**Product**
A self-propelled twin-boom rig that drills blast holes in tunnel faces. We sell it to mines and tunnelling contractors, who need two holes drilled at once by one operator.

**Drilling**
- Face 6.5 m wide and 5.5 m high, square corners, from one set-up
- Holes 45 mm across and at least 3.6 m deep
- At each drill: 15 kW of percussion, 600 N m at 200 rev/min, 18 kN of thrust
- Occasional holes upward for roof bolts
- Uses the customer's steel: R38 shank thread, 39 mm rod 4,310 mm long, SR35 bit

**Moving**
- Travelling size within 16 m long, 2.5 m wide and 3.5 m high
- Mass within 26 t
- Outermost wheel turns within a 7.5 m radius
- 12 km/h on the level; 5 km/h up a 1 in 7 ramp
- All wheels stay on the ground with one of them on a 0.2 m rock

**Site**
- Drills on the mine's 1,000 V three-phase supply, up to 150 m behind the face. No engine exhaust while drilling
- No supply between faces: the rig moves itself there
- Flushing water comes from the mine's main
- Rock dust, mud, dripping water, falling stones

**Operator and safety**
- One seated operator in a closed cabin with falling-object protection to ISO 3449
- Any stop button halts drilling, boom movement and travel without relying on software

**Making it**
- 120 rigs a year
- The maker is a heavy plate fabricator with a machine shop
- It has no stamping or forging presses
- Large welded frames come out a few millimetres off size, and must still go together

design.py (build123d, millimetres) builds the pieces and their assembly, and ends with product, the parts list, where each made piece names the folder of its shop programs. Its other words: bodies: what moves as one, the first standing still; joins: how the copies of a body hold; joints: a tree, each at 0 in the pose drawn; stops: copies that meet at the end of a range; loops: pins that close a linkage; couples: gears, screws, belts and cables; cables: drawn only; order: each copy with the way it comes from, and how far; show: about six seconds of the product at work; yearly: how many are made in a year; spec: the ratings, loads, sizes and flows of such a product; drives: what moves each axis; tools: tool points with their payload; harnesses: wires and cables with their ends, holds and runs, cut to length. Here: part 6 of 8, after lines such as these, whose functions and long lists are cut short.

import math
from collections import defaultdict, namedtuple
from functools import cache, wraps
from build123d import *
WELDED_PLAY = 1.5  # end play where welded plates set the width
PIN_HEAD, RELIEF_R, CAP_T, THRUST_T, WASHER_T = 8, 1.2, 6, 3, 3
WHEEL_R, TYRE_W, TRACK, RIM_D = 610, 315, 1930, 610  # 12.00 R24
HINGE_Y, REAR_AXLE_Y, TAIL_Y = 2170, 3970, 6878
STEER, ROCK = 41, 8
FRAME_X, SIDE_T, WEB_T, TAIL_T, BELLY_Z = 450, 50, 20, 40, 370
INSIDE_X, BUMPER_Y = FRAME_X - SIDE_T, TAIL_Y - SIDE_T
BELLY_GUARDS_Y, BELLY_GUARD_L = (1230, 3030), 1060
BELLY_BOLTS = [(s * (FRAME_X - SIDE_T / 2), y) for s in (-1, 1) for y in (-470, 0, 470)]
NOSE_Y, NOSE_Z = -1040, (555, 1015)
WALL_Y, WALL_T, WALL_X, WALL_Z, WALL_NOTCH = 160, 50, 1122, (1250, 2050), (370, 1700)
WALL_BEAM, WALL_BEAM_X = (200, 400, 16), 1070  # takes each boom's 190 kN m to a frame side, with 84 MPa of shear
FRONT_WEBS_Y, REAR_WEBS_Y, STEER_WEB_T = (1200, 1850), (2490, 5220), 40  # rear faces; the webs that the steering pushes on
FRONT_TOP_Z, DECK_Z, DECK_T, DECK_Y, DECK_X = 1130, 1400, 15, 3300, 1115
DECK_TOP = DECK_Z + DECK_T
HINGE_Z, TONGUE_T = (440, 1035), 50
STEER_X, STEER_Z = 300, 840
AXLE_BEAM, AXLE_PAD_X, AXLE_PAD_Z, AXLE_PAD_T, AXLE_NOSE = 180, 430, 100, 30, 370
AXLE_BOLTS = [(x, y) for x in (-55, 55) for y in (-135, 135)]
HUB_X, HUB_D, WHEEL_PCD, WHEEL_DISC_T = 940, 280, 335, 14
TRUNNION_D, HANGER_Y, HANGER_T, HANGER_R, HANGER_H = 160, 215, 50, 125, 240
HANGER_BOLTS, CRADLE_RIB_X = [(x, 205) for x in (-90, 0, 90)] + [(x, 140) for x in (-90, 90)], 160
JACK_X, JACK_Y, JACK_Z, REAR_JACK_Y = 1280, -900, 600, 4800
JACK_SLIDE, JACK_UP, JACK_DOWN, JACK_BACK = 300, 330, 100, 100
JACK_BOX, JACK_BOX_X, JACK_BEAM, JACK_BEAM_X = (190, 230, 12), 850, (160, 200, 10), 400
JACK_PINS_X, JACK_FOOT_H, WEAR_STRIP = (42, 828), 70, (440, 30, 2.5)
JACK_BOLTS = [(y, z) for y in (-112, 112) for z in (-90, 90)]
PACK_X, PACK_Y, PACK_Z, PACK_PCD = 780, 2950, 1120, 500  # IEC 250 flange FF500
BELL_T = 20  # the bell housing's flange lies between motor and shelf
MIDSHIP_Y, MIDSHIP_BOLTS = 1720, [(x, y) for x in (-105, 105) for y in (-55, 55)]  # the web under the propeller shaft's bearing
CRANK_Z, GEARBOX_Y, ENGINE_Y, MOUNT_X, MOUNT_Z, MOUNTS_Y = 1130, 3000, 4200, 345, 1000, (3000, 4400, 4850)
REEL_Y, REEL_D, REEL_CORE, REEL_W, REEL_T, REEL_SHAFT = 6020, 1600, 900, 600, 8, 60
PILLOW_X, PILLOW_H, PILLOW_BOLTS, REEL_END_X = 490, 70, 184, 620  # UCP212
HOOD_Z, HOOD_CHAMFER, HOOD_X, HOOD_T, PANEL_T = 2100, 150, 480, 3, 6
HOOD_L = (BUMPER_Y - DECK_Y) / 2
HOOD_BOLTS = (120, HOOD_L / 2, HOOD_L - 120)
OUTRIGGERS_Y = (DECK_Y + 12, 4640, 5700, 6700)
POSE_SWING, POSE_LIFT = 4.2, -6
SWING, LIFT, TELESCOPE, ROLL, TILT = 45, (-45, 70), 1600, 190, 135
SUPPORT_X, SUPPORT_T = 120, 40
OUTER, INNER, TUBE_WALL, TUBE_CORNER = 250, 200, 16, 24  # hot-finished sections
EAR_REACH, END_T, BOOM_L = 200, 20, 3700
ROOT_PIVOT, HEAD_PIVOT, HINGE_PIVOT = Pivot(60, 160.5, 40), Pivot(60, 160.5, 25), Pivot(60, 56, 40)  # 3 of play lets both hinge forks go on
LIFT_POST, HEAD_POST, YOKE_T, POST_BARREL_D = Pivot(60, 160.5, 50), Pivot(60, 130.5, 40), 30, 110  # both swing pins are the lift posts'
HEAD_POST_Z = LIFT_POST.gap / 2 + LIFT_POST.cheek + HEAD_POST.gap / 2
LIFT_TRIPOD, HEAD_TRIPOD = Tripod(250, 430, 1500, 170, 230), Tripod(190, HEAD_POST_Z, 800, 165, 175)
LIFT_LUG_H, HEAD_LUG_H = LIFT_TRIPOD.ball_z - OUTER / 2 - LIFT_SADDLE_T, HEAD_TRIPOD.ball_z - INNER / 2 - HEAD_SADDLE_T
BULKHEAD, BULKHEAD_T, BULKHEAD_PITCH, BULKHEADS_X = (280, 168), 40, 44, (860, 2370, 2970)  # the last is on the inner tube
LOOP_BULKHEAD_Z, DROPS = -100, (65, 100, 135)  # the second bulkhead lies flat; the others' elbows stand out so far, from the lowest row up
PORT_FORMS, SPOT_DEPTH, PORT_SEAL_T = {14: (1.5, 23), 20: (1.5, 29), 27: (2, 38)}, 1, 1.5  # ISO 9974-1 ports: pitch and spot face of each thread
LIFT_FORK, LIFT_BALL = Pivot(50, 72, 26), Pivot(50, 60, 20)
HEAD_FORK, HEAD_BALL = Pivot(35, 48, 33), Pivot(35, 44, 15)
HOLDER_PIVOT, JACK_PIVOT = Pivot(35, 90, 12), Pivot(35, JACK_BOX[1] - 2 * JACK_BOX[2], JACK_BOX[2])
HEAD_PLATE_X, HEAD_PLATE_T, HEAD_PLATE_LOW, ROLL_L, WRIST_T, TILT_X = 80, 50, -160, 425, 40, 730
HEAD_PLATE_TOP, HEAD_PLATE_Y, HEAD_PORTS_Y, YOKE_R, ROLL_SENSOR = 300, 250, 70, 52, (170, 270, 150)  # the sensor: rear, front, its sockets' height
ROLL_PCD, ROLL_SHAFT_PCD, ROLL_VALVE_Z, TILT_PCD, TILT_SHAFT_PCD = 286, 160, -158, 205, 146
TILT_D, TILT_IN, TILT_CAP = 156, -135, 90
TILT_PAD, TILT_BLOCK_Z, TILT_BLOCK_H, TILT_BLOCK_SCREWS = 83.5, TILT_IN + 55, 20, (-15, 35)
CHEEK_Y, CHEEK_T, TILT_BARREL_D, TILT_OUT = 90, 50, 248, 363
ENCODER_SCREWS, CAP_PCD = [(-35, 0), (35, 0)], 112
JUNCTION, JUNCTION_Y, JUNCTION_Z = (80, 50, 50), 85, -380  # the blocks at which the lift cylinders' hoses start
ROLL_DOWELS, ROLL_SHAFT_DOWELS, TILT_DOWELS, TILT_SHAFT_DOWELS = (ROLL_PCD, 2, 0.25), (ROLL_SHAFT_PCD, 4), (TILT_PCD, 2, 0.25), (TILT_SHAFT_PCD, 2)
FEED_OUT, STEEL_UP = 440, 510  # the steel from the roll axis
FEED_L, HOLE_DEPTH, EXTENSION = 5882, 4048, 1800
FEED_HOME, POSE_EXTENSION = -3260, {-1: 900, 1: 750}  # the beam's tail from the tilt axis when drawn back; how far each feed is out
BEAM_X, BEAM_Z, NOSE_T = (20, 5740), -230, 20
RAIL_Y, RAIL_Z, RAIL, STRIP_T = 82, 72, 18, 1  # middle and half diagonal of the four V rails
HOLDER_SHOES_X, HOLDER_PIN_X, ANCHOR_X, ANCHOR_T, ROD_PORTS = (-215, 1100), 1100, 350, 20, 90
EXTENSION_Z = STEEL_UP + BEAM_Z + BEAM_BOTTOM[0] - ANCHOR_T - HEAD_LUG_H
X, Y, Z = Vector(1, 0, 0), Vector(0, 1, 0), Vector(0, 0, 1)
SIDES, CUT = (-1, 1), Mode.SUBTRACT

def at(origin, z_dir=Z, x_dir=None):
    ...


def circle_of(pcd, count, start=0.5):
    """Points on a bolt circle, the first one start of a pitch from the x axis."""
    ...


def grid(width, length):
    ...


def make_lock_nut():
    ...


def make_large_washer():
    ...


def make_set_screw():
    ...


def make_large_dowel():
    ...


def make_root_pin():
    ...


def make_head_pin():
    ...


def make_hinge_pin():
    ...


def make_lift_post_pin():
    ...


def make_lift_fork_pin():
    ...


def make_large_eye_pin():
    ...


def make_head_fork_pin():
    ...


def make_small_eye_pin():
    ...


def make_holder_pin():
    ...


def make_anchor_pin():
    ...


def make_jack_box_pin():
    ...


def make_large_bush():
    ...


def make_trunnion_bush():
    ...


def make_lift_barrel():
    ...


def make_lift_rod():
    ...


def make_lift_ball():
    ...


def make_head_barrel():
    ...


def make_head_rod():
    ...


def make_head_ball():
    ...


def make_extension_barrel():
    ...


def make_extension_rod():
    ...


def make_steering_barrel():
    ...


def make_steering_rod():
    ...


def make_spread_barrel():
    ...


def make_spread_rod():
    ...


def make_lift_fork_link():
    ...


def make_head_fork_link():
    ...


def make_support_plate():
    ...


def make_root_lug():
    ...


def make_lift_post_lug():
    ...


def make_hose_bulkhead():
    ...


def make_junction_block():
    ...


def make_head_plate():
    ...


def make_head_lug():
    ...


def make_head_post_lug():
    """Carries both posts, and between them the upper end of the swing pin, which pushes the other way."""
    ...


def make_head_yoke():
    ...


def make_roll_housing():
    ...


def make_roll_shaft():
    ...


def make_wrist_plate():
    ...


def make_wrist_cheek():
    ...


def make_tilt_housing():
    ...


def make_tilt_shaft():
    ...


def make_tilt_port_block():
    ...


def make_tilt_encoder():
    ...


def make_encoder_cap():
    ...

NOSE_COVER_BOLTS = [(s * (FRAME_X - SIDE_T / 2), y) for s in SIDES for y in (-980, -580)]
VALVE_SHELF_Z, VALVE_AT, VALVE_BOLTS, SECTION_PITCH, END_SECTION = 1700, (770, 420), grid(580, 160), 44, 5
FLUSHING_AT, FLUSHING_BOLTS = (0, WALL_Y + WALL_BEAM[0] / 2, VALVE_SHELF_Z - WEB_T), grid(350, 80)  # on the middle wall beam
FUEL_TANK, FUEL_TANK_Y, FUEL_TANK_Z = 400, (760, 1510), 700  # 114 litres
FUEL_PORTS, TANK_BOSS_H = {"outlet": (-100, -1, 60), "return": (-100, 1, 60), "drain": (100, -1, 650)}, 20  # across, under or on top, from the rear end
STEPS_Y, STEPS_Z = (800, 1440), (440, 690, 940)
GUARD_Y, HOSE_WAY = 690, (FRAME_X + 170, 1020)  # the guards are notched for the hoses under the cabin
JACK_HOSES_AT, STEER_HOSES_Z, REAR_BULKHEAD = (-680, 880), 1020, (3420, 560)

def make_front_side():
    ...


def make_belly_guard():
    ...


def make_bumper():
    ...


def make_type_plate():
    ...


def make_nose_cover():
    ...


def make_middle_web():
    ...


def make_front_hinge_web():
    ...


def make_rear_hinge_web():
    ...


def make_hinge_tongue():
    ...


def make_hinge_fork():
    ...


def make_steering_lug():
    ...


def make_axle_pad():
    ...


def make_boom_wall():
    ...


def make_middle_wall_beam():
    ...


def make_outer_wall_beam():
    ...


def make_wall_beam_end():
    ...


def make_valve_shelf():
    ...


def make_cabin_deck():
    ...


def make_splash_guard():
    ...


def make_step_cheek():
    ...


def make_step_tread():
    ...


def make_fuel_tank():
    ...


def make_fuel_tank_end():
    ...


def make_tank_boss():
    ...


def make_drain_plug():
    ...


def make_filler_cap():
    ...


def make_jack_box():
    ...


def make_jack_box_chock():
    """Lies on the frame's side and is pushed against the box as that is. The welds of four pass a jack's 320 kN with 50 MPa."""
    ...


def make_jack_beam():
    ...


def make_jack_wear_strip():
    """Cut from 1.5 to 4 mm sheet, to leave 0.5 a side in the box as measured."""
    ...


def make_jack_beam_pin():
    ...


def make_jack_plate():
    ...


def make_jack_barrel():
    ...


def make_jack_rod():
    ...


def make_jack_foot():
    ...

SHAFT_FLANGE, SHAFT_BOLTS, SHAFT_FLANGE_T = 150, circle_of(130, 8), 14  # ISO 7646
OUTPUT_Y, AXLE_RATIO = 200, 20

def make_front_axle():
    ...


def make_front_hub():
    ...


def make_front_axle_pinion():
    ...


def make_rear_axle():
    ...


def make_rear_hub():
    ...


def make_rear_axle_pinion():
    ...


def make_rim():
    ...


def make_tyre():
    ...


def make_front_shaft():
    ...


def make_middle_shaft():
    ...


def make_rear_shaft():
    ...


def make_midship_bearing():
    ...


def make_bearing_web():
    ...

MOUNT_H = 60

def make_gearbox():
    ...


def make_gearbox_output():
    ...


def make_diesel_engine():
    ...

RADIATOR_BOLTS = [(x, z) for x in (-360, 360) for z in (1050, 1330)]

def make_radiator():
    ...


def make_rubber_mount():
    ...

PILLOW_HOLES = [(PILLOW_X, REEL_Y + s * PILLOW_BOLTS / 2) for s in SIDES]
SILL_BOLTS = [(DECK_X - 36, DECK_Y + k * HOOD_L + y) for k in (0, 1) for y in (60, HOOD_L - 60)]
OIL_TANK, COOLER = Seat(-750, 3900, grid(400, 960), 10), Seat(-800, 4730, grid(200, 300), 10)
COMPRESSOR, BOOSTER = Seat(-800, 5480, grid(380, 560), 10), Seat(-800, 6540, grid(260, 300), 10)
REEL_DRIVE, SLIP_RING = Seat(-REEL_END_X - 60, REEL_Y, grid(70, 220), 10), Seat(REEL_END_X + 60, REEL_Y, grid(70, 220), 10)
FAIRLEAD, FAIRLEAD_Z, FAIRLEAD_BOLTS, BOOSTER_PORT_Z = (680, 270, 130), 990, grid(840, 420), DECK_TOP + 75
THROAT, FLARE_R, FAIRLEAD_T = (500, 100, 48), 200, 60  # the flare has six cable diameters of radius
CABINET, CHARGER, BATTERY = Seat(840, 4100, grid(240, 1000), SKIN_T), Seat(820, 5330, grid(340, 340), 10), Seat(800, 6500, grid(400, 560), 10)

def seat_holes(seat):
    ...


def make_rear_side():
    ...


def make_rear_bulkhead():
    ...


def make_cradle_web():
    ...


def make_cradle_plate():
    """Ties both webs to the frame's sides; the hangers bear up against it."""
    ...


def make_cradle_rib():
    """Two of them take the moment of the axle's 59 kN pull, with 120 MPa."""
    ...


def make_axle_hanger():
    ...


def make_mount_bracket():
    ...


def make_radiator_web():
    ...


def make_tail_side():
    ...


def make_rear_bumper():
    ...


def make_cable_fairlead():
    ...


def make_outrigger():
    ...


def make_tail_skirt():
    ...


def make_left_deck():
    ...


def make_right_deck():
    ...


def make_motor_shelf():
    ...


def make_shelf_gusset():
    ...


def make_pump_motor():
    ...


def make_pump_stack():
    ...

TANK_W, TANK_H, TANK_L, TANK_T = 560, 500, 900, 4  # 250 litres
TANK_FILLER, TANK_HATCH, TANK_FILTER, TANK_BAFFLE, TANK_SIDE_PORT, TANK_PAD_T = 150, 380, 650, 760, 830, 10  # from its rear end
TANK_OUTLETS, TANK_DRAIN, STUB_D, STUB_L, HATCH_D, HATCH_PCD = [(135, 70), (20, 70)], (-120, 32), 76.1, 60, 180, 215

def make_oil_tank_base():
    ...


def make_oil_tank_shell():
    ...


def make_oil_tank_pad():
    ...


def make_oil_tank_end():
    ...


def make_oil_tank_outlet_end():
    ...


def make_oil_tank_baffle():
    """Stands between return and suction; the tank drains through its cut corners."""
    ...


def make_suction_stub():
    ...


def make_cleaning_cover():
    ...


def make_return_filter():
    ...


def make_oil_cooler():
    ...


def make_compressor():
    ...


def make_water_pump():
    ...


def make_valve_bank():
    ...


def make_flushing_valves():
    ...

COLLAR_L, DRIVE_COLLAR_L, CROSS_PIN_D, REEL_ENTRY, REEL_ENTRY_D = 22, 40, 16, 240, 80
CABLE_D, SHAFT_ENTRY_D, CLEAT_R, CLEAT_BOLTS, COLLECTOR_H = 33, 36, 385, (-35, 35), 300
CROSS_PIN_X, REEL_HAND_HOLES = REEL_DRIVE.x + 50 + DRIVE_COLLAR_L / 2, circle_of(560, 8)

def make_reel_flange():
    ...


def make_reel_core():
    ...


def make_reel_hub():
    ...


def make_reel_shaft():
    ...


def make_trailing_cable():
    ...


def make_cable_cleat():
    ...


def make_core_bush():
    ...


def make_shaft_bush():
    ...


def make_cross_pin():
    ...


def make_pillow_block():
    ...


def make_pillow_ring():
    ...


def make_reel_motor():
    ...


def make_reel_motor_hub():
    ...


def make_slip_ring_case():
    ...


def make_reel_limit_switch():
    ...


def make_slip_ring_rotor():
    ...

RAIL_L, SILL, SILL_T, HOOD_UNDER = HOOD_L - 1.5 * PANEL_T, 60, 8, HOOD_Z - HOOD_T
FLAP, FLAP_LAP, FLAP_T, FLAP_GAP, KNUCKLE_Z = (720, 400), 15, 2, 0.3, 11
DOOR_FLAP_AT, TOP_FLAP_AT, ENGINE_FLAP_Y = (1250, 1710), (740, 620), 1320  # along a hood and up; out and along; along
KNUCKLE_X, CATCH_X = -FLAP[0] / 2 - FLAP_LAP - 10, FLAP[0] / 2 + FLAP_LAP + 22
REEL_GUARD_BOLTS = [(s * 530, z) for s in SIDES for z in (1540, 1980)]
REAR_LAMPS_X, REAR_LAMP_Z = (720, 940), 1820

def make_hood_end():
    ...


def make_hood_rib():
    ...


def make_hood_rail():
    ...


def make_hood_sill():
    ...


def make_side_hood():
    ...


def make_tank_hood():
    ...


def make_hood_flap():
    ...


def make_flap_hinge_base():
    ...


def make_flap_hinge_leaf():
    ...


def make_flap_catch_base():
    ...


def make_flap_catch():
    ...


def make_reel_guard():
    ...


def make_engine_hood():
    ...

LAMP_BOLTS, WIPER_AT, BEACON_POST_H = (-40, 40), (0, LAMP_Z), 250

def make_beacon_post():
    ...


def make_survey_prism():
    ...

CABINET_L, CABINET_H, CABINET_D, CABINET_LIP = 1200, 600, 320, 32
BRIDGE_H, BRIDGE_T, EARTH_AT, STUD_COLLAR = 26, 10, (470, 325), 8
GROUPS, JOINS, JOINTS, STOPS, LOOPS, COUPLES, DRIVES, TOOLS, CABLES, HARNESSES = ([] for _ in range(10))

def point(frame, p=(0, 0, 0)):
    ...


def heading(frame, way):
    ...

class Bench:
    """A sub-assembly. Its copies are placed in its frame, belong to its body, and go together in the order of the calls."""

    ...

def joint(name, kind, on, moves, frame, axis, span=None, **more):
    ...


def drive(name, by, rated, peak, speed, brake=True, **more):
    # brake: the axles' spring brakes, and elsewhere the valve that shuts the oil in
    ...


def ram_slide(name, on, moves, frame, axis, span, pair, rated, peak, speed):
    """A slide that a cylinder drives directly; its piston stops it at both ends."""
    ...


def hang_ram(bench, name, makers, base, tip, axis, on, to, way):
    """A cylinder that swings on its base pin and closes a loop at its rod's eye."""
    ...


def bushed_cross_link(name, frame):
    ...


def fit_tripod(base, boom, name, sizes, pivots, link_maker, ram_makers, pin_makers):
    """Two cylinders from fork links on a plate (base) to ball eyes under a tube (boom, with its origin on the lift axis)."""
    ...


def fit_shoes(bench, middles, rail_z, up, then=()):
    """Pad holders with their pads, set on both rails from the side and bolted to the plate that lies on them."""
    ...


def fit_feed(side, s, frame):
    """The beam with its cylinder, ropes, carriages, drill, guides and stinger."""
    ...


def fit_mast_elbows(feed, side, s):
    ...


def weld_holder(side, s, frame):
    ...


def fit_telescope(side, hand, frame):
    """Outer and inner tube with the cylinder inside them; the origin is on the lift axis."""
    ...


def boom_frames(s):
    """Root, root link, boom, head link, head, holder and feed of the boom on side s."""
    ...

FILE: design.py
def fit_boom(side, s):
    """One boom from its support plate to its feed."""
    root_at, link_at, boom_at, knuckle_at, head_at, holder_at, feed_at = boom_frames(s)
    back = Rot(0, 180, 0)  # the head's tripod is the root's, turned end for end
    root = Bench(f"{side} boom", "front frame", root_at)
    support = root.put(make_support_plate, at((-SUPPORT_X - SUPPORT_T, 0, 0), X, Y))
    root.lugs(make_root_lug, LIFT_POST, (0, 0, 0), Z, X, support)
    plate_bench = Bench(f"{side} head plate", f"{side} head", head_at)
    head_plate = plate_bench.put(make_head_plate, at((HEAD_PLATE_X, 0, 0), X, Y))
    plate_bench.put(make_head_lug, at((0, 0, -LIFT_POST.gap / 2), -Z, -X), -X * 60, weld=head_plate)
    for maker, z, thickness, bores in ((make_head_post_lug, LIFT_POST.gap / 2, LIFT_POST.cheek, [0]), (make_head_yoke, HEAD_POST_Z + HEAD_POST.gap / 2, YOKE_T, SIDES)):
        shelf = plate_bench.put(maker, at((0, 0, z), Z, -X), -X * 60, weld=head_plate)
        for k in bores:
            plate_bench.pin_stop(HEAD_POST.d, (0, k * HEAD_TRIPOD.base_y, z + thickness), Z, -X, shelf)
    bulkhead = plate_bench.put(make_hose_bulkhead, at((HEAD_PLATE_X, 0, HEAD_PLATE_LOW), X, -Y), -Z * 30, weld=head_plate)
    plate_bench.bridges(f"{side} sensor", bulkhead, [(HEAD_PLATE_X + BULKHEAD_T / 2, -s * BULKHEAD[0] / 2, HEAD_PLATE_LOW - 95)], -Y * s, Z)
    plate_bench.bridges(f"{side} tilt sensor", head_plate, [(HEAD_PLATE_X + HEAD_PLATE_T, -s * 215, 60)], X, Z)
    plate_bench.bridges(f"{side} head sensors", head_plate, [(HEAD_PLATE_X + HEAD_PLATE_T / 2, y * 150, HEAD_PLATE_TOP) for y in SIDES], Z, X)
    for y in SIDES:
        root.lugs(make_lift_post_lug, LIFT_POST, (0, y * LIFT_TRIPOD.base_y, -LIFT_TRIPOD.base_z), -Z, X, support)
        root.put(make_junction_block, at((-SUPPORT_X, y * JUNCTION_Y, JUNCTION_Z), X, Y), X * 200, weld=support)
        root.bridges(f"{side} lift sensor {y}", support, [(-SUPPORT_X, y * 260, z) for z in (100, -110)], X, Z)

    root.take(bushed_cross_link(f"{side} root link", link_at), X * 160)
    root.pin(make_lift_post_pin, LIFT_POST, (0, 0, 0), Z, X)
    boom = root.on(f"{side} boom", boom_at)
    joint(f"{side} swing", "hinge", root.body, f"{side} root link", root_at, Z * s, (POSE_SWING - SWING, POSE_SWING + SWING))
    joint(f"{side} lift", "hinge", f"{side} root link", boom.body, boom_at, -Y, [a - POSE_LIFT for a in LIFT])
    boom.take(fit_telescope(side, s, boom_at), X * 180)
    boom.pin(make_root_pin, ROOT_PIVOT, (0, 0, 0), -Y * s, -X)
    rams = fit_tripod(root, boom, f"{side} lift", LIFT_TRIPOD, (LIFT_POST, LIFT_FORK, LIFT_BALL), make_lift_fork_link,
                      (make_lift_barrel, make_lift_rod, make_lift_ball), (make_lift_post_pin, make_lift_fork_pin, make_large_eye_pin))
    # A tripod's two cylinders lift together and swing by their difference; each of its drives names one of them
    drive(f"{side} swing", rams[0], 90000, 105000, 10, **{"with": f"{side} lift"})
    drive(f"{side} lift", rams[1], 190000, 220000, 8, **{"with": f"{side} swing"})

    inner, head = root.on(f"{side} inner boom", boom_at * Pos(BOOM_L, 0, 0) * back), root.on(f"{side} head", head_at)
    boom.take(bushed_cross_link(f"{side} head link", knuckle_at * back), X * 160)
    inner.pin(make_head_pin, HEAD_PIVOT, (0, 0, 0), -Y * s, -X)
    head.take(plate_bench, X * 160)
    head.pin(make_lift_post_pin, LIFT_POST, (0, 0, 0), Z, -X)
    joint(f"{side} head tilt", "hinge", inner.body, f"{side} head link", inner.frame, -Y, (-LIFT[1], -LIFT[0]))
    joint(f"{side} head swing", "hinge", f"{side} head link", head.body, head_at, Z * s, (-POSE_SWING - SWING, SWING - POSE_SWING))
    rams = fit_tripod(head.on(head.body, head_at * back), inner, f"{side} head", HEAD_TRIPOD, (HEAD_POST, HEAD_FORK, HEAD_BALL), make_head_fork_link,
                      (make_head_barrel, make_head_rod, make_head_ball), (make_head_pin, make_head_fork_pin, make_small_eye_pin))
    # The levers shorten toward the top: at 70 degrees the lift gives 101 kN m for 47 asked, and the head 27 for 23
    drive(f"{side} head tilt", rams[0], 42000, 50000, 8, **{"with": f"{side} head swing"})
    drive(f"{side} head swing", rams[1], 40000, 47000, 10, **{"with": f"{side} head tilt"})

    for name, x, out, lean, way in (("telescope loop", 0, -X, 0, None), ("head loop", BULKHEAD_T, X, HEAD_LOOP_LEAN, [X * DROPS[-1], -Z * 600])):
        boom.on(inner.body).drop_elbows(f"{side} {name}", s, (BULKHEADS_X[2] + x, 0, -INNER / 2), out, lean, way)
    head.drop_elbows(f"{side} head", s, (HEAD_PLATE_X, 0, HEAD_PLATE_LOW), -X, HEAD_LOOP_LEAN)

    wrist_body, holder_body, roll_x = f"{side} wrist", f"{side} holder", HEAD_PLATE_X + HEAD_PLATE_T
    head.dowels(make_large_dowel, [(roll_x, y, z) for y, z in circle_of(*ROLL_DOWELS)], X, head_plate)
    roll = head.unit(at((roll_x, 0, 0), X, Y), X * 40, (make_roll_housing, head.body), (make_roll_shaft, wrist_body))
    head.screws(16, 50, [(roll_x + 25, y, z) for y, z in circle_of(ROLL_PCD, 8)], X)
    bracket = Bench(f"{side} wrist bracket", wrist_body, head_at)
    tilt_at = at((TILT_X, 0, 0), Y * s, X)
    cheek = bracket.put(make_wrist_cheek, tilt_at * Pos(0, 0, CHEEK_Y), X * 30, weld=bracket.put(make_wrist_plate, at((roll_x + ROLL_L, 0, 0), X, Y * s)))
    head.on(wrist_body).dowels(make_large_dowel, [(roll_x + ROLL_L, y, z) for y, z in circle_of(*ROLL_SHAFT_DOWELS)], X, roll[1])
    head.take(bracket, X * 40)
    head.on(wrist_body).screws(16, 70, [(roll_x + ROLL_L + WRIST_T, y, z) for y, z in circle_of(ROLL_SHAFT_PCD, 8)], X)
    wrist = root.on(wrist_body, head_at * tilt_at)
    wrist.dowels(make_large_dowel, [(x, y, CHEEK_Y + CHEEK_T) for x, y in circle_of(*TILT_DOWELS)], Z, cheek)
    tilt = wrist.unit(Location(), Z * 400, (make_tilt_housing, wrist_body), (make_tilt_shaft, holder_body))
    wrist.screws(16, 70, [(x, y, CHEEK_Y) for x, y in circle_of(TILT_PCD, 8)], -Z)
    up = -Y * s
    wrist.put(make_tilt_port_block, at(up * TILT_PAD + Z * TILT_BLOCK_Z, up, Z), up * 30)
    wrist.screws(6, 30, [up * (TILT_PAD + TILT_BLOCK_H) + Z * (TILT_BLOCK_Z + z) for z in TILT_BLOCK_SCREWS], up)
    wrist.put(make_tilt_encoder, way=-Z * 30)
    wrist.screws(4, 12, [(x, y, TILT_IN - 6) for x, y in ENCODER_SCREWS], -Z)
    wrist.put(make_encoder_cap, at((0, 0, TILT_IN), -Z, X), -Z * 90)
    wrist.screws(6, 100, [(x, y, TILT_IN - TILT_CAP) for x, y in circle_of(CAP_PCD, 4)], -Z)
    wrist.on(holder_body).dowels(make_large_dowel, [(x, y, TILT_OUT) for x, y in circle_of(*TILT_SHAFT_DOWELS)], Z, tilt[1])
    wrist.take(weld_holder(side, s, holder_at), Z * 40)
    wrist.on(holder_body).screws(20, 40, [(x, y, TILT_OUT + END_T) for x, y in circle_of(TILT_SHAFT_PCD, 8)], Z)
    joint(f"{side} roll", "hinge", head.body, wrist_body, head_at * Pos(roll_x + ROLL_L / 2, 0, 0), X * s, (-ROLL, ROLL))
    joint(f"{side} feed tilt", "hinge", wrist_body, holder_body, head_at * Pos(TILT_X, 0, 0), -Y, (-TILT, TILT))
    drive(f"{side} roll", roll, 17500, 17500, 25)  # both rotary units are rated at the full 250 bar, so they have no higher peak
    drive(f"{side} feed tilt", tilt, 17000, 17000, 20)

    holder = root.on(holder_body, holder_at)
    eye = Vector(FEED_HOME + POSE_EXTENSION[s] + ANCHOR_X, 0, EXTENSION_Z)
    pair = holder.step([holder.copy(make_extension_barrel.piece, at((HOLDER_PIN_X, 0, EXTENSION_Z), Z, -X)),
                        holder.copy(make_extension_rod.piece, at(eye, Z, -X), f"{side} beam")], X * 3600)
    holder.pin(make_holder_pin, HOLDER_PIVOT, (HOLDER_PIN_X, 0, EXTENSION_Z), -Y * s, end_play=WELDED_PLAY)
    ram_slide(f"{side} extension", holder_body, f"{side} beam", holder_at * Pos(0, 0, EXTENSION_Z), X,
              (-POSE_EXTENSION[s], EXTENSION - POSE_EXTENSION[s]), pair, 32000, 40000, 200)
    holder.take(fit_feed(side, s, feed_at), Z * 300)
    fit_shoes(holder, HOLDER_SHOES_X, STEEL_UP + BEAM_Z - RAIL_Z, -Z, [-Z * 500])
    fit_mast_elbows(root.on(f"{side} beam", feed_at), side, s)
    holder.on(f"{side} beam").pin(make_anchor_pin, HEAD_BALL, eye, Y * s)
    return root


def lengthwise(x, thickness):
    """The place of an upright plate drawn in y and z, with its middle at x."""
    return at((x - thickness / 2, 0, 0), X, Y)


def crosswise(y, thickness, s=1):
    """The place of an upright plate drawn in x and z, with its rear face at y; s = -1 turns it to the left side."""
    return at((0, y - (thickness if s < 0 else 0), 0), -Y * s, X * s)


def weld_front_frame():
    frame = Bench("front frame", "front frame")
    sides = [frame.put(make_front_side, lengthwise(SIDE_T / 2 - FRAME_X, SIDE_T))]
    frame.bridges("bus", sides[0], [(-INSIDE_X, 470, 1380)], X, Z)
    middle = frame.put(make_middle_web, crosswise(FRONT_WEBS_Y[0], STEER_WEB_T), X * 50, weld=sides)
    for s in SIDES:
        frame.lugs(make_steering_lug, LIFT_BALL, (s * STEER_X, FRONT_WEBS_Y[0] + LIFT_LUG_H, STEER_Z), -Z, Y, middle)
    carrier = frame.put(make_bearing_web, crosswise(MIDSHIP_Y + WEB_T, WEB_T), X * 50, weld=sides)
    sides.append(frame.put(make_front_side, lengthwise(FRAME_X - SIDE_T / 2, SIDE_T), X * 50, weld=[middle, carrier]))
    web = frame.put(make_front_hinge_web, crosswise(FRONT_WEBS_Y[1], WEB_T), Y * 50, weld=sides)
    seats_z = [z + (TONGUE_T - THRUST_T) / 2 for z in HINGE_Z]
    tongues = [frame.put(make_hinge_tongue, at((0, HINGE_Y, z - TONGUE_T), Z, Y), Y * 50, weld=web) for z in seats_z]

    def chocks(way, size, *to):
        return [frame.put(make_jack_box_chock, at(Vector(s * FRAME_X, JACK_Y, JACK_Z) + way * (size / 2), X * s, way), way * 30, weld=[side, *to])
                for s, side in zip(SIDES, sides)]

    box = frame.put(make_jack_box, at((-JACK_BOX_X, JACK_Y, JACK_Z), X, Y), X * 1400, weld=chocks(-Z, JACK_BOX[1]))
    for way, size in ((Z, JACK_BOX[1]), (Y, JACK_BOX[0]), (-Y, JACK_BOX[0])):
        chocks(way, size, box)
    bumper = frame.put(make_bumper, crosswise(NOSE_Y, WEB_T), -Y * 50, weld=sides)
    frame.put(make_type_plate, at((0, NOSE_Y - WEB_T, 886), -Y, X), -Y * 50, weld=bumper)
    wall = frame.put(make_boom_wall, crosswise(WALL_Y, WALL_T), Z * 800, weld=sides)
    frame.put(make_beacon_post, at((0, WALL_Y - (WALL_T - WEB_T) / 2, WALL_NOTCH[1]), -Y, X), Z * 50, weld=wall)
    beam_at = Vector(0, WALL_Y + WALL_BEAM[0] / 2, VALVE_SHELF_Z - WEB_T - WALL_BEAM[1] / 2)
    frame.put(make_middle_wall_beam, at(beam_at - X * INSIDE_X, X, Y), Z * 800, weld=[wall, *sides])
    for s, side in zip(SIDES, sides):
        beam = frame.put(make_outer_wall_beam, at(beam_at + X * (s * FRAME_X), X * s, Y * s), X * (s * 50), weld=[side, wall])
        frame.put(make_wall_beam_end, at(beam_at + X * (s * WALL_BEAM_X), X * s, Y * s), X * (s * 50), weld=beam)
        frame.put(make_axle_pad, Pos(s * AXLE_PAD_X, 0, WHEEL_R + AXLE_PAD_Z), -Z * 50, weld=side)
        frame.put(make_valve_shelf, at((0, 0, VALVE_SHELF_Z - (WEB_T if s > 0 else 0)), Z * s, X * s), X * (s * 50), weld=[side, wall, beam])
        frame.put(make_splash_guard, crosswise(GUARD_Y, PANEL_T, s), X * (s * 50), weld=side)
    cheeks = [frame.put(make_step_cheek, crosswise(y + PANEL_T / 2, PANEL_T, -1), -X * 50, weld=sides[0]) for y in STEPS_Y]
    for k, z in enumerate(STEPS_Z):
        frame.put(make_step_tread, Pos(110 * k - 995, sum(STEPS_Y) / 2, z), -X * 400, weld=cheeks)
    tank_at = Vector(FRAME_X + FUEL_TANK / 2, FUEL_TANK_Y[1], FUEL_TANK_Z)
    tank = frame.put(make_fuel_tank, at(tank_at, -Y, X), X * 50, weld=sides[1])
    for y, way in zip(FUEL_TANK_Y, (-Y, Y)):
        frame.put(make_fuel_tank_end, at((tank_at.X, y, tank_at.Z), way, X), X * 450, weld=tank)
    for name, (x, up, y) in FUEL_PORTS.items():
        fit_boss(frame, tank, tank_at + Vector(x, -y, up * FUEL_TANK / 2), Z * up, plugged=name == "drain")
    top = frame.put(make_cabin_deck, Pos(0, 0, FRONT_TOP_Z), Z * 50, weld=sides)
    frame.bridges("bus", top, [(-75, 770, FRONT_TOP_Z + WEB_T)], Z, Y)
    frame.bridges("front trunk", top, [(0, 1900, FRONT_TOP_Z + WEB_T)], Z, Y)
    for s, hand, side in zip(SIDES, ("left", "right"), sides):
        frame.bridges(f"{hand} front hoses", side, [(s * INSIDE_X, 590, 1050)], -X * s, Z)
        frame.bridges(f"{hand} front hoses", side, [(s * INSIDE_X, -300, JACK_HOSES_AT[1])], -X * s, Y)
        frame.bridges(f"{hand} jack hoses", box, [(s * 700, JACK_Y + 60, JACK_Z + JACK_BOX[1] / 2)], Z, X)
        frame.bridges(f"{hand} sensor", wall, [(s * 430, WALL_Y - WALL_T / 2, WALL_Z[1])], Z, Y)
    for z, tongue in zip(seats_z, tongues):
        frame.put(make_large_bush, at((0, HINGE_Y, z), -Z), Z * 60, press=tongue)
    fit_filler(frame, tank_at + Vector(120, -150, FUEL_TANK / 2))
    frame.put(make_survey_prism, Pos(0, WALL_Y - WALL_T / 2, WALL_NOTCH[1] + BEACON_POST_H), Z * 30)
    return frame


def fit_filler(bench, where):
    bench.put(make_filler_cap, Pos(where), Z * 95)
    bench.screws(5, 10, [where + Vector(x, y, 4) for x, y in circle_of(72, 2, 0)], Z)


def fit_boss(bench, wall, where, out, plugged=False):
    bench.put(make_tank_boss, at(where, out), out * 30, weld=wall)
    if plugged:
        bench.put(make_drain_plug, at(where + out * (TANK_BOSS_H - SPOT_DEPTH), out), out * 30)


def weld_rear_frame():
    frame = Bench("rear frame", "rear frame")
    sides = [frame.put(make_rear_side, lengthwise(SIDE_T / 2 - FRAME_X, SIDE_T))]
    webs = [frame.put(make_cradle_web, at((0, REAR_AXLE_Y + s * (HANGER_Y + HANGER_T / 2), 0), Y * s, -X * s), X * 50, weld=sides) for s in SIDES]
    cradle = frame.put(make_cradle_plate, Pos(0, REAR_AXLE_Y, WHEEL_R + HANGER_H), Z * 100, weld=sides + webs)
    for s in SIDES:
        frame.put(make_cradle_rib, Pos(0, REAR_AXLE_Y, WHEEL_R) * lengthwise(s * CRADLE_RIB_X, WEB_T), -Z * 200, weld=[cradle, *webs])
    sides.append(frame.put(make_rear_side, lengthwise(FRAME_X - SIDE_T / 2, SIDE_T), X * 50, weld=[cradle, *webs]))
    front = frame.put(make_rear_hinge_web, crosswise(REAR_WEBS_Y[0], STEER_WEB_T), -Y * 50, weld=sides)
    back = frame.put(make_radiator_web, crosswise(REAR_WEBS_Y[1], WEB_T), Y * 50, weld=sides)
    for s, z in zip(SIDES, HINGE_Z):
        frame.lugs(make_hinge_fork, HINGE_PIVOT, (0, HINGE_Y, z), Z * s, -Y, front)
    tails = [frame.put(make_tail_side, lengthwise(s * (FRAME_X - TAIL_T / 2), TAIL_T), Y * 50, weld=back) for s in SIDES]
    bumper = frame.put(make_rear_bumper, crosswise(TAIL_Y, SIDE_T), Y * 50, weld=tails)
    for s, side, tail, maker in zip(SIDES, sides, tails, (make_left_deck, make_right_deck)):
        out = X * (s * 50)
        frame.lugs(make_steering_lug, LIFT_BALL, (s * STEER_X, REAR_WEBS_Y[0] - STEER_WEB_T - LIFT_LUG_H, STEER_Z), -Z, -Y, front)
        frame.put(make_rear_bulkhead, at(Vector(s * FRAME_X, *REAR_BULKHEAD) - Y * (BULKHEAD_T * (s < 0)), -Y * s, -Z), out, weld=side)
        frame.bridges(f"{'left' if s < 0 else 'right'} rear hoses", side, [(s * FRAME_X, y, 900) for y in (3900, 4400)], X * s, Y)
        for y in MOUNTS_Y:
            frame.put(make_mount_bracket, at((s * MOUNT_X, y, MOUNT_Z - WEB_T), Z, -X * s), -out, weld=side)
        shelf = frame.put(make_motor_shelf, at((s * PACK_X, PACK_Y, PACK_Z - BELL_T - (WEB_T if s > 0 else 0)), Z * s, X * s), out, weld=side)
        for y in SIDES:
            frame.put(make_shelf_gusset, crosswise(PACK_Y + y * 275 + DECK_T / 2, DECK_T, s), out, weld=[side, shelf])
        ribs = [frame.put(make_outrigger, crosswise(y + DECK_T, DECK_T, s), out, weld=side if y < REAR_WEBS_Y[1] else tail) for y in OUTRIGGERS_Y]
        top = frame.put(maker, Pos(0, 0, DECK_Z), Z * 50, weld=[side, tail, *ribs])
        frame.put(make_tail_skirt, lengthwise(s * (DECK_X - PANEL_T / 2), PANEL_T), out, weld=[top, bumper])
    for name, x, places in (("mains", 560, [5480]), ("battery", 900, [5880]), ("deck", 530, [4850, 4200, 3550]),
                            ("starter", 800, [5950]), ("starter", 450, [5400])):
        frame.bridges(name, top, [(x, y, DECK_TOP) for y in places], Z, Y)
    earth_point(frame, "frame", top, (CABINET.x + 100, CABINET.y + CABINET_L / 2 + 135, DECK_TOP), Z, -Y, Z * 30)
    frame.bridges("bumper", bumper, [(x, BUMPER_Y, 1185) for x in (240, 0, -240)], -Y, X)
    frame.bridges("reel hoses", sides[0], [(-FRAME_X, y, 1025) for y in (3900, 4450, 5000)], -X, Y)
    frame.bridges("rear trunk", side, [(FRAME_X - SIDE_T / 2, y, DECK_Z) for y in (3080, 2760)], Z, Y)
    frame.bridges("rear trunk", front, [(150, REAR_WEBS_Y[0] - STEER_WEB_T + BRIDGE_T, FRONT_TOP_Z - 5)], Z, X)
    return frame


def fit_jack(rig, name, body, place):
    jack = rig.on(body, place)
    pair = jack.unit(Location(), [X * 30, -Z * 1100], (make_jack_barrel, body), (make_jack_rod, name))
    jack.screws(20, 40, [(WEB_T - JACK_BACK, y, JACK_Z + z) for y, z in JACK_BOLTS], X)
    jack.put(make_jack_foot, way=-Z * 30, body=name)
    jack.on(name).screws(16, 60, [(0, 0, 20)], -Z)
    ram_slide(name, body, name, place * Pos(0, 0, JACK_Z), Z, (-JACK_DOWN, JACK_UP), pair, 140000, 170000, 50)

def fit_jacks(rig):
    for s, side in zip(SIDES, ("left", "right")):
        turn, name = Rot(0, 0, 90 - 90 * s), f"{side} jack beam"
        beam = Bench(name, name, Pos(0, JACK_Y, JACK_Z) * turn)
        tube = beam.put(make_jack_beam, at((JACK_BEAM_X, 0, 0), X, Y))
        beam.put(make_jack_plate, at((JACK_X - JACK_BACK - WEB_T, 0, 0), X, Y), X * 30, weld=tube)
        for face in (Y * (JACK_BEAM[0] / 2), Z * (JACK_BEAM[1] / 2)):
            for out, aside in grid(2, 80):
                up = face.normalized() * out
                beam.put(make_jack_wear_strip, at(X * (JACK_BEAM_X + WEAR_STRIP[0] / 2) + face * out + up.cross(X) * aside, up, X), up * 20, weld=tube)
        pair = beam.step([beam.copy(make_spread_barrel.piece, at(X * JACK_PINS_X[0], Y, X), rig.body),
                          beam.copy(make_spread_rod.piece, at(X * JACK_PINS_X[1], Y, X))], -X * 500)
        beam.put(make_jack_beam_pin, Pos(JACK_PINS_X[1], 0, -JACK_BEAM[1] / 2 - WEAR_STRIP[2]), Z * 220)
        rig.take(beam, X * (s * 900))
        rig.pin(make_jack_box_pin, JACK_PIVOT, (s * JACK_PINS_X[0], JACK_Y, JACK_Z), -Z)
        ram_slide(f"{side} jack spread", rig.body, name, beam.frame * Pos(JACK_PINS_X[1], 0, 0), X, (-JACK_SLIDE, 0), pair, 35000, 49000, 80)
        fit_jack(rig, f"{side} front jack", name, Pos(s * JACK_X, JACK_Y, 0) * turn)
        fit_jack(rig, f"{side} rear jack", "rear frame", Pos(s * (FRAME_X + JACK_BACK), REAR_JACK_Y, 0) * turn)
    rig.put(make_nose_cover, lengthwise(0, 2 * FRAME_X), Z * 50)
    rig.bolts(10, 30, [(x, y, NOSE_Z[1] + PANEL_T) for x, y in NOSE_COVER_BOLTS], Z)


def axle_unit(bench, end, makers):
    """Housing, hubs and pinion."""
    # The pinion turns the wheels through a differential and hub gears; the couples are those of driving straight ahead
    housing, hub_maker, pinion_maker = makers
    parts = [bench.copy(housing.piece, Location()), bench.copy(pinion_maker.piece, at((0, 0, 0), Y, X), f"{end} driveline")]
    for s in SIDES:
        wheel = f"{'right' if heading(bench.frame, X * s).X > 0 else 'left'} {end} wheel"
        parts.append(bench.copy(hub_maker.piece, at((0, 0, 0), X * s, Y), wheel))
        joint(wheel, "hinge", bench.body, wheel, Pos(point(bench.frame, X * (s * HUB_X))), X)
        COUPLES.append({"follows": wheel, "drive": f"{end} driveline", "ratio": 1 / AXLE_RATIO, "between": [parts[-1], parts[1]], "unit": True})
    joint(f"{end} driveline", "hinge", f"{end} frame", f"{end} driveline", Pos(point(bench.frame, Y * AXLE_NOSE)), Y)
    return parts


def fit_driveline(rig):
    rear = rig.on("rear frame")
    front = rig.on(rig.body, Pos(0, 0, WHEEL_R))
    front.step(axle_unit(front, "front", (make_front_axle, make_front_hub, make_front_axle_pinion)), -Z * 500)
    front.bolts(24, 60, [(s * AXLE_PAD_X + x, y, AXLE_PAD_Z - 30) for s in SIDES for x, y in AXLE_BOLTS], -Z)
    flanges = [("front", AXLE_NOSE, Y), ("rear", GEARBOX_Y - OUTPUT_Y, -Y), ("rear", GEARBOX_Y + OUTPUT_Y, Y), ("rear", REAR_AXLE_Y - AXLE_NOSE, -Y)]
    shafts = [rig.copy(maker.piece, at((0, y, WHEEL_R), way, X), f"{end} driveline")
              for maker, (end, y, way) in zip((make_front_shaft, make_middle_shaft, make_rear_shaft), flanges)]
    rig.step(shafts[:2], [Y * 2150, -Z * 600])
    for s in SIDES:
        rig.put(make_midship_bearing, at((0, MIDSHIP_Y, WHEEL_R), -Y, X * s), [X * (s * 60), -Z * 500])
        rig.bolts(16, 40, [(x, MIDSHIP_Y - 20, WHEEL_R + z) for x, z in MIDSHIP_BOLTS if x * s > 0], -Y)
    # A constant-velocity joint on the steering axis, no reducer: it passes the turn on one to one
    COUPLES.insert(0, {"follows": "front driveline", "drive": "rear driveline", "ratio": 1, "between": shafts[:2], "unit": True})
    axle = Bench("rear axle", "rear axle", Pos(0, REAR_AXLE_Y, WHEEL_R) * Rot(0, 0, 180))
    housing = axle.step(axle_unit(axle, "rear", (make_rear_axle, make_rear_hub, make_rear_axle_pinion)), None)[0]
    for s in SIDES:
        hanger = Bench(f"axle hanger {s + 2}", rear.body, axle.frame)
        ring = hanger.put(make_axle_hanger, at(Y * (s * (HANGER_Y + HANGER_T / 2)), -Y * s, -Z))
        hanger.put(make_trunnion_bush, at(Y * (s * (HANGER_Y - HANGER_T / 2)), Y * s), Y * (-s * 60), press=ring)
        hanger.nipple((0, s * HANGER_Y, -HANGER_R), -Z)
        axle.take(hanger, Y * (s * 220))
    rear.take(axle, -Z * 600)
    for s in SIDES:
        rear.bolts(20, 70, [(x, REAR_AXLE_Y + s * (HANGER_Y + HANGER_T / 2 + 30), WHEEL_R + z) for x, z in HANGER_BOLTS], Y * s)
    joint("axle rocking", "hinge", rear.body, axle.body, axle.frame, Y, (-ROCK, ROCK), holds_by="load")
    STOPS.extend({"joint": "axle rocking", "at": s * ROCK, "between": [housing, f"Rear side-{k}"]} for k, s in enumerate(SIDES, 1))

    mounts = [Vector(s * MOUNT_X, y, MOUNT_Z) for s in SIDES for y in MOUNTS_Y]
    rear.step([rear.copy(make_rubber_mount.piece, Pos(p)) for p in mounts], Z * 30)
    unit = [rear.copy(make_gearbox.piece, Location()), rear.copy(make_gearbox_output.piece, at((0, GEARBOX_Y, WHEEL_R), Y, X), "rear driveline"),
            rear.copy(make_diesel_engine.piece, Location())]
    drive("rear driveline", rear.step(unit, Z * 1100), 3600, 6000, 7800)  # 15 km/h
    for s in SIDES:
        rear.bolts(16, 40, [p + Z * (MOUNT_H + 20) for p in mounts if p.X * s > 0], Z, then=[X * (s * 35), Z * 1000])
    rig.step(shafts[2:], -Z * 400)
    for end, y, way in flanges:
        for x, z in sorted(SHAFT_BOLTS, key=lambda p: -p[1]):
            rig.on(f"{end} driveline").bolts(12, 30, [Vector(x, y, WHEEL_R + z) + way * SHAFT_FLANGE_T], way, then=[X * (2 * x), -Z * 600])
    for bench, middle in zip((rig, rear), BELLY_GUARDS_Y):
        bench.put(make_belly_guard, Pos(0, middle, BELLY_Z - WEB_T), -Z * 50)
        seats = [Vector(x, middle + y, BELLY_Z - WEB_T) for x, y in BELLY_BOLTS]
        bench.washers(make_large_washer, seats, -Z)
        bench.bolts(16, 60, [p - Z * WASHER_T for p in seats], -Z)
    rear.put(make_radiator, way=Z * 900)
    rear.bolts(12, 30, [(x, REAR_WEBS_Y[1] - WEB_T - 10, z) for x, z in RADIATOR_BOLTS], -Y)

    for end, y in (("front", 0), ("rear", REAR_AXLE_Y)):
        for s, side in zip(SIDES, ("left", "right")):
            wheel = rig.on(f"{side} {end} wheel", at((s * HUB_X, y, WHEEL_R), X * s, Y))
            wheel.step([wheel.copy(make_rim.piece, Location()), wheel.copy(make_tyre.piece, Pos(0, 0, TRACK / 2 - HUB_X))], Z * 400)
            wheel.bolts(20, 40, [(u, v, WHEEL_DISC_T) for u, v in circle_of(WHEEL_PCD, 10)], Z)


def fit_frames(rig):
    """The two frames, their hinge and the steering cylinders."""
    rig.take(weld_front_frame())
    joint("steering", "hinge", rig.body, "rear frame", Pos(0, HINGE_Y, sum(HINGE_Z) / 2), Z, (-STEER, STEER))
    rear, tips = rig.on("rear frame"), [Vector(s * STEER_X, REAR_WEBS_Y[0] - STEER_WEB_T - LIFT_LUG_H, STEER_Z) for s in SIDES]
    for s, side, tip in zip(SIDES, ("left", "right"), tips):
        base = Vector(s * STEER_X, FRONT_WEBS_Y[0] + LIFT_LUG_H, STEER_Z)
        pair = hang_ram(rig, f"{side} steering", (make_steering_barrel, make_steering_rod), base, tip, Z * s, rig.body, rear.body, Y * 700)
        rig.pin(make_large_eye_pin, LIFT_BALL, base, -Z, Y)
    drive("steering", pair, 60000, 80000, 15)  # both cylinders give this, one pushing and one pulling; one is named
    rig.take(weld_rear_frame(), Y * 400)
    for s, z, tip in zip(SIDES, HINGE_Z, tips):
        rear.pin(make_hinge_pin, HINGE_PIVOT, (0, HINGE_Y, z), Z * s, -Y)  # the lower pin is greased from below, clear of the driveline
        rear.pin(make_large_eye_pin, LIFT_BALL, tip, -Z, -Y)


def bolt_down(bench, seat):
    bench.bolts(12, 25, [(x, y, DECK_TOP + seat.foot) for x, y in seat_holes(seat)], Z)


def fit_hydraulics(rig):
    rear = rig.on("rear frame")
    for s in SIDES:
        pack = rear.on(rear.body, Pos(s * PACK_X, PACK_Y, PACK_Z) * Rot(0, 0, 90 - 90 * s))
        pack.put(make_pump_stack, way=Z * 700)
        pack.put(make_pump_motor, way=Z * 700)
        for x, y in circle_of(PACK_PCD, 8):
            pack.bolts(16, 60, [(x, y, 22)], Z, then=[Vector(x / 5, math.copysign(60, y)), Z * 1000])
        valve_at = Vector(s * VALVE_AT[0], VALVE_AT[1], VALVE_SHELF_Z)
        rig.put(make_valve_bank, Pos(valve_at), Z * 50)
        rig.bolts(10, 30, [valve_at + Vector(x, y, 12) for x, y in VALVE_BOLTS], Z)
    rig.put(make_flushing_valves, Pos(FLUSHING_AT), Z * 50)
    rig.bolts(10, 30, [Vector(FLUSHING_AT) + Vector(x, y, 10) for x, y in FLUSHING_BOLTS], Z)
    tank = Bench("oil tank", rear.body, Pos(OIL_TANK.x, OIL_TANK.y, DECK_TOP))
    base, top = tank.put(make_oil_tank_base), OIL_TANK.foot + TANK_H + TANK_T / 2 + TANK_PAD_T
    shell = tank.put(make_oil_tank_shell, at((0, TANK_L / 2, OIL_TANK.foot), -Y, X), Z * 50, weld=base)
    tank.put(make_oil_tank_baffle, at((0, TANK_L / 2 - TANK_BAFFLE, OIL_TANK.foot), -Y, X), -Y * 250, weld=[base, shell])
    for s, maker in ((1, make_oil_tank_end), (-1, make_oil_tank_outlet_end)):
        wall = tank.put(maker, at((0, s * TANK_L / 2, OIL_TANK.foot), Y * s, -X * s), Y * (s * 60), weld=[base, shell])
    *outlets, drain = (Vector(x, -TANK_L / 2 - TANK_T, OIL_TANK.foot + z) for x, z in (*TANK_OUTLETS, TANK_DRAIN))
    for mouth in outlets:
        tank.put(make_suction_stub, at(mouth, -Y), -Y * 60, weld=wall)
    fit_boss(tank, shell, Vector((TANK_W + TANK_T) / 2, TANK_L / 2 - TANK_SIDE_PORT, mouth.Z), X)
    fit_boss(tank, wall, drain, -Y, plugged=True)
    tank.put(make_oil_tank_pad, Pos(0, TANK_L / 2, top - TANK_PAD_T), Z * 30, weld=shell)
    fit_filler(tank, Vector(0, TANK_L / 2 - TANK_FILLER, top))
    tank.put(make_return_filter, Pos(0, TANK_L / 2 - TANK_FILTER, top), Z * 350)
    tank.bolts(8, 20, [(x, TANK_L / 2 - TANK_FILTER + y, top + 12) for x, y in circle_of(150, 2, 0)], Z)
    tank.put(make_cleaning_cover, Pos(0, TANK_L / 2 - TANK_HATCH, top), Z * 30)
    tank.bolts(8, 20, [(x, TANK_L / 2 - TANK_HATCH + y, top + 12) for x, y in circle_of(HATCH_PCD, 6, 0)], Z)
    rear.take(tank, Z * 50)
    bolt_down(rear, OIL_TANK)
    for maker, seat in ((make_oil_cooler, COOLER), (make_compressor, COMPRESSOR), (make_water_pump, BOOSTER)):
        rear.put(maker, Pos(seat.x, seat.y, DECK_TOP), Z * 50)
        bolt_down(rear, seat)


def fit_reel(rig):
    rear, reel = rig.on("rear frame"), Bench("reel", "reel", Pos(0, REEL_Y, DECK_TOP + PILLOW_H))
    shaft = reel.put(make_reel_shaft, at((0, 0, 0), X, Y))
    flanges = [reel.put(make_reel_flange, at(X * (-REEL_W / 2), -X), -X * 500, weld=shaft)]
    core = reel.put(make_reel_core, at(X * (-REEL_W / 2), X, Y), X * 1100, weld=flanges[0])
    flanges.append(reel.put(make_reel_flange, at(X * (REEL_W / 2), X, Y), X * 500, weld=[shaft, core]))
    for s, flange in zip(SIDES, flanges):
        reel.put(make_reel_hub, at(X * (s * (REEL_W / 2 + REEL_T)), X * s), X * (s * 500), weld=flange)
    hand_hole = Vector(REEL_ENTRY, *REEL_HAND_HOLES[0])
    for maker, radius, out, seat in ((make_core_bush, REEL_CORE / 2 - TANK_T - 2.5, -Y, core), (make_shaft_bush, REEL_SHAFT / 2, Y, shaft)):
        mouth = Vector(REEL_ENTRY, radius)
        reel.put(maker, at(mouth, out), [out * 30, hand_hole - mouth - out * 30, X * 600], press=seat)
    reel.put(make_cable_cleat, at((REEL_W / 2, CLEAT_R), -X, Y), [hand_hole - Vector(REEL_ENTRY, CLEAT_R), X * 600])
    reel.bolts(10, 30, [(REEL_W / 2 + REEL_T, CLEAT_R, z) for z in CLEAT_BOLTS], X)
    reel.put(make_trailing_cable, at(X * (-REEL_W / 2), X), linked=core)
    reel.steps[-1]["in_place"] = "wound"
    units = [(s * PILLOW_X, make_pillow_block, make_pillow_ring) for s in SIDES]
    for x, case, ring in units + [(SLIP_RING.x, make_slip_ring_case, make_slip_ring_rotor), (REEL_DRIVE.x, make_reel_motor, make_reel_motor_hub)]:
        s, collar = math.copysign(1, x), COLLAR_L / 2 + (22 if case is make_pillow_block else 50)
        pair = [reel.copy(case.piece, Pos(x, 0, -PILLOW_H), rear.body), reel.copy(ring.piece, at(X * x, X * s, Y * s))]
        switch = [reel.copy(make_reel_limit_switch.piece, Pos(x, 0, -PILLOW_H), rear.body)] if case is make_slip_ring_case else []
        reel.step(pair + switch, X * (s * 320))
        if case is make_reel_motor:
            reel.put(make_cross_pin, Pos(CROSS_PIN_X, 0, 0), Z * 100, press=[shaft, pair[1]])
        else:
            reel.put(make_set_screw, Pos(x - s * collar, 0, REEL_SHAFT / 2 + 12), Z * 20)
    rear.take(reel, Z * 900)
    feet = [Vector(s * x, y, DECK_Z) for s in SIDES for x, y in PILLOW_HOLES]
    rear.washers(make_large_washer, [p + Z * (DECK_T + 25) for p in feet], Z)
    rear.screws(16, 70, [p + Z * (DECK_T + 25 + WASHER_T) for p in feet], Z)
    rear.step([rear.copy(make_lock_nut.piece, at(p, -Z)) for p in feet], -Z * 200)
    bolt_down(rear, REEL_DRIVE)
    bolt_down(rear, SLIP_RING)
    rear.put(make_cable_fairlead, at((0, TAIL_Y, FAIRLEAD_Z), Y, X), Y * 180)
    rear.bolts(12, 50, [(x, TAIL_Y + FAIRLEAD_T / 2, FAIRLEAD_Z + z) for x, z in FAIRLEAD_BOLTS], Y)
    joint("reel", "hinge", rear.body, reel.body, reel.frame, X)
    drive("reel", pair, 1200, 1500, 120)


def fit_hood_frames(rear):
    for s in reversed(SIDES):
        frame, ends = Bench(f"hood frame {s + 2}", rear.body), []
        rib = frame.put(make_hood_rib, crosswise(DECK_Y + HOOD_L + PANEL_T / 2, PANEL_T, s))
        for way, maker in zip(SIDES, (make_hood_rib, make_hood_end)):
            y = DECK_Y + HOOD_L + way * (HOOD_L - PANEL_T)
            rail = frame.put(make_hood_rail, at((s * HOOD_X, y, HOOD_UNDER - 10), Z, -X * way), Y * (way * 50), weld=rib)
            sill = frame.put(make_hood_sill, at((s * DECK_X, y, DECK_TOP), -Y * way, Z if s * way > 0 else -X * s), Y * (way * 50), weld=rib)
            ends.append(frame.put(maker, crosswise(y + (PANEL_T if way > 0 else 0), PANEL_T, s), Y * (way * 50), weld=[rail, sill]))
        for name, places, z in [("stop", (880, 460)[::s], 2040), ("oil", [460], 1820), ("left motor", [460] * (s > 0), 1920)]:
            frame.bridges(name, ends[0], [(s * x, DECK_Y, z) for x in places], -Y, X)
        frame.bridges(f"rear lamps {s}", ends[1], [(s * 540, BUMPER_Y - PANEL_T, REAR_LAMP_Z - 60)], -Y, X)
        frame.bridges(f"rear lamps {s}", ends[1], [(s * 470, BUMPER_Y - PANEL_T, 1620)], -Y, Z)
        if s > 0:
            frame.bridges("tail", rib, [(780, DECK_Y + HOOD_L + PANEL_T / 2, HOOD_UNDER - 70)], Y, X)
            frame.bridges("tail", rail, [(HOOD_X, y, HOOD_UNDER - 10) for y in (5450, 5850, 6500)], -Z, Y)
        rear.take(frame, Z * 800)
        rear.bolts(12, 25, [(s * x, y, DECK_TOP + SILL_T) for x, y in SILL_BOLTS], Z)


def flapped_hood(name, maker, place, opening):
    """A hood with its flap; the opening's x runs from the hinge to the catch."""
    hood = Bench(f"{name} hood", "rear frame")
    sheet, flap, catch = hood.put(maker, place), f"{name} flap", f"{name} catch"
    rim = hood.on(hood.body, opening)
    leaf = rim.put(make_hood_flap, Pos(0, 0, FLAP_GAP), Z * 30, flap)
    hinge = rim.unit(Pos(KNUCKLE_X, 0, 0), Z * 30, (make_flap_hinge_base, hood.body), (make_flap_hinge_leaf, flap))
    detent = rim.unit(Pos(CATCH_X, 0, 0), Z * 30, (make_flap_catch_base, hood.body), (make_flap_catch, catch))
    JOINS.extend([[hinge[0], sheet, "weld"], [hinge[1], leaf, "weld"], [detent[0], sheet, "weld"]])
    joint(catch, "hinge", hood.body, catch, opening * Pos(CATCH_X, 0, 0), Z, holds_by=detent)
    joint(flap, "hinge", hood.body, flap, opening * Pos(KNUCKLE_X, 0, KNUCKLE_Z), -Y, (0, 181), after={catch: 90}, holds_by=hinge)
    return hood


def fit_hoods(rig):
    rear = rig.on("rear frame")
    for s, names in zip(SIDES, (("oil tank", "compressor"), ("main switch", "battery"))):
        for k, name in enumerate(names):
            start = DECK_Y + k * HOOD_L
            maker, opening = ((make_tank_hood, at((-TOP_FLAP_AT[0], start + TOP_FLAP_AT[1], HOOD_Z), Z, -Y)) if s < 0 else
                              (make_side_hood, at((DECK_X + HOOD_T, start + DOOR_FLAP_AT[0], DOOR_FLAP_AT[1]), X, Y)))
            rear.take(flapped_hood(name, maker, crosswise(start + HOOD_L - 2, HOOD_L - 4, s), opening), Vector(s, 0, 1) * 100)
            rear.bolts(8, 20, [(s * (DECK_X + HOOD_T), start + y, DECK_TOP + 36) for y in HOOD_BOLTS], X * s)
            rear.bolts(8, 20, [(s * (HOOD_X + 25), start + y, HOOD_Z) for y in HOOD_BOLTS], Z)
    rear.take(flapped_hood("engine", make_engine_hood, Pos(0, DECK_Y, HOOD_UNDER), at((0, DECK_Y + ENGINE_FLAP_Y, HOOD_Z), Z, Y)), Z * 50)
    rear.bolts(8, 20, [(s * (HOOD_X - 25), DECK_Y + y, HOOD_Z) for s in SIDES for y in HOOD_BOLTS], Z)
    rear.put(make_reel_guard, Pos(0, BUMPER_Y, DECK_TOP + 4), Y * 100)
    rear.bolts(8, 20, [(x, BUMPER_Y + HOOD_T, z) for x, z in REEL_GUARD_BOLTS], Y)
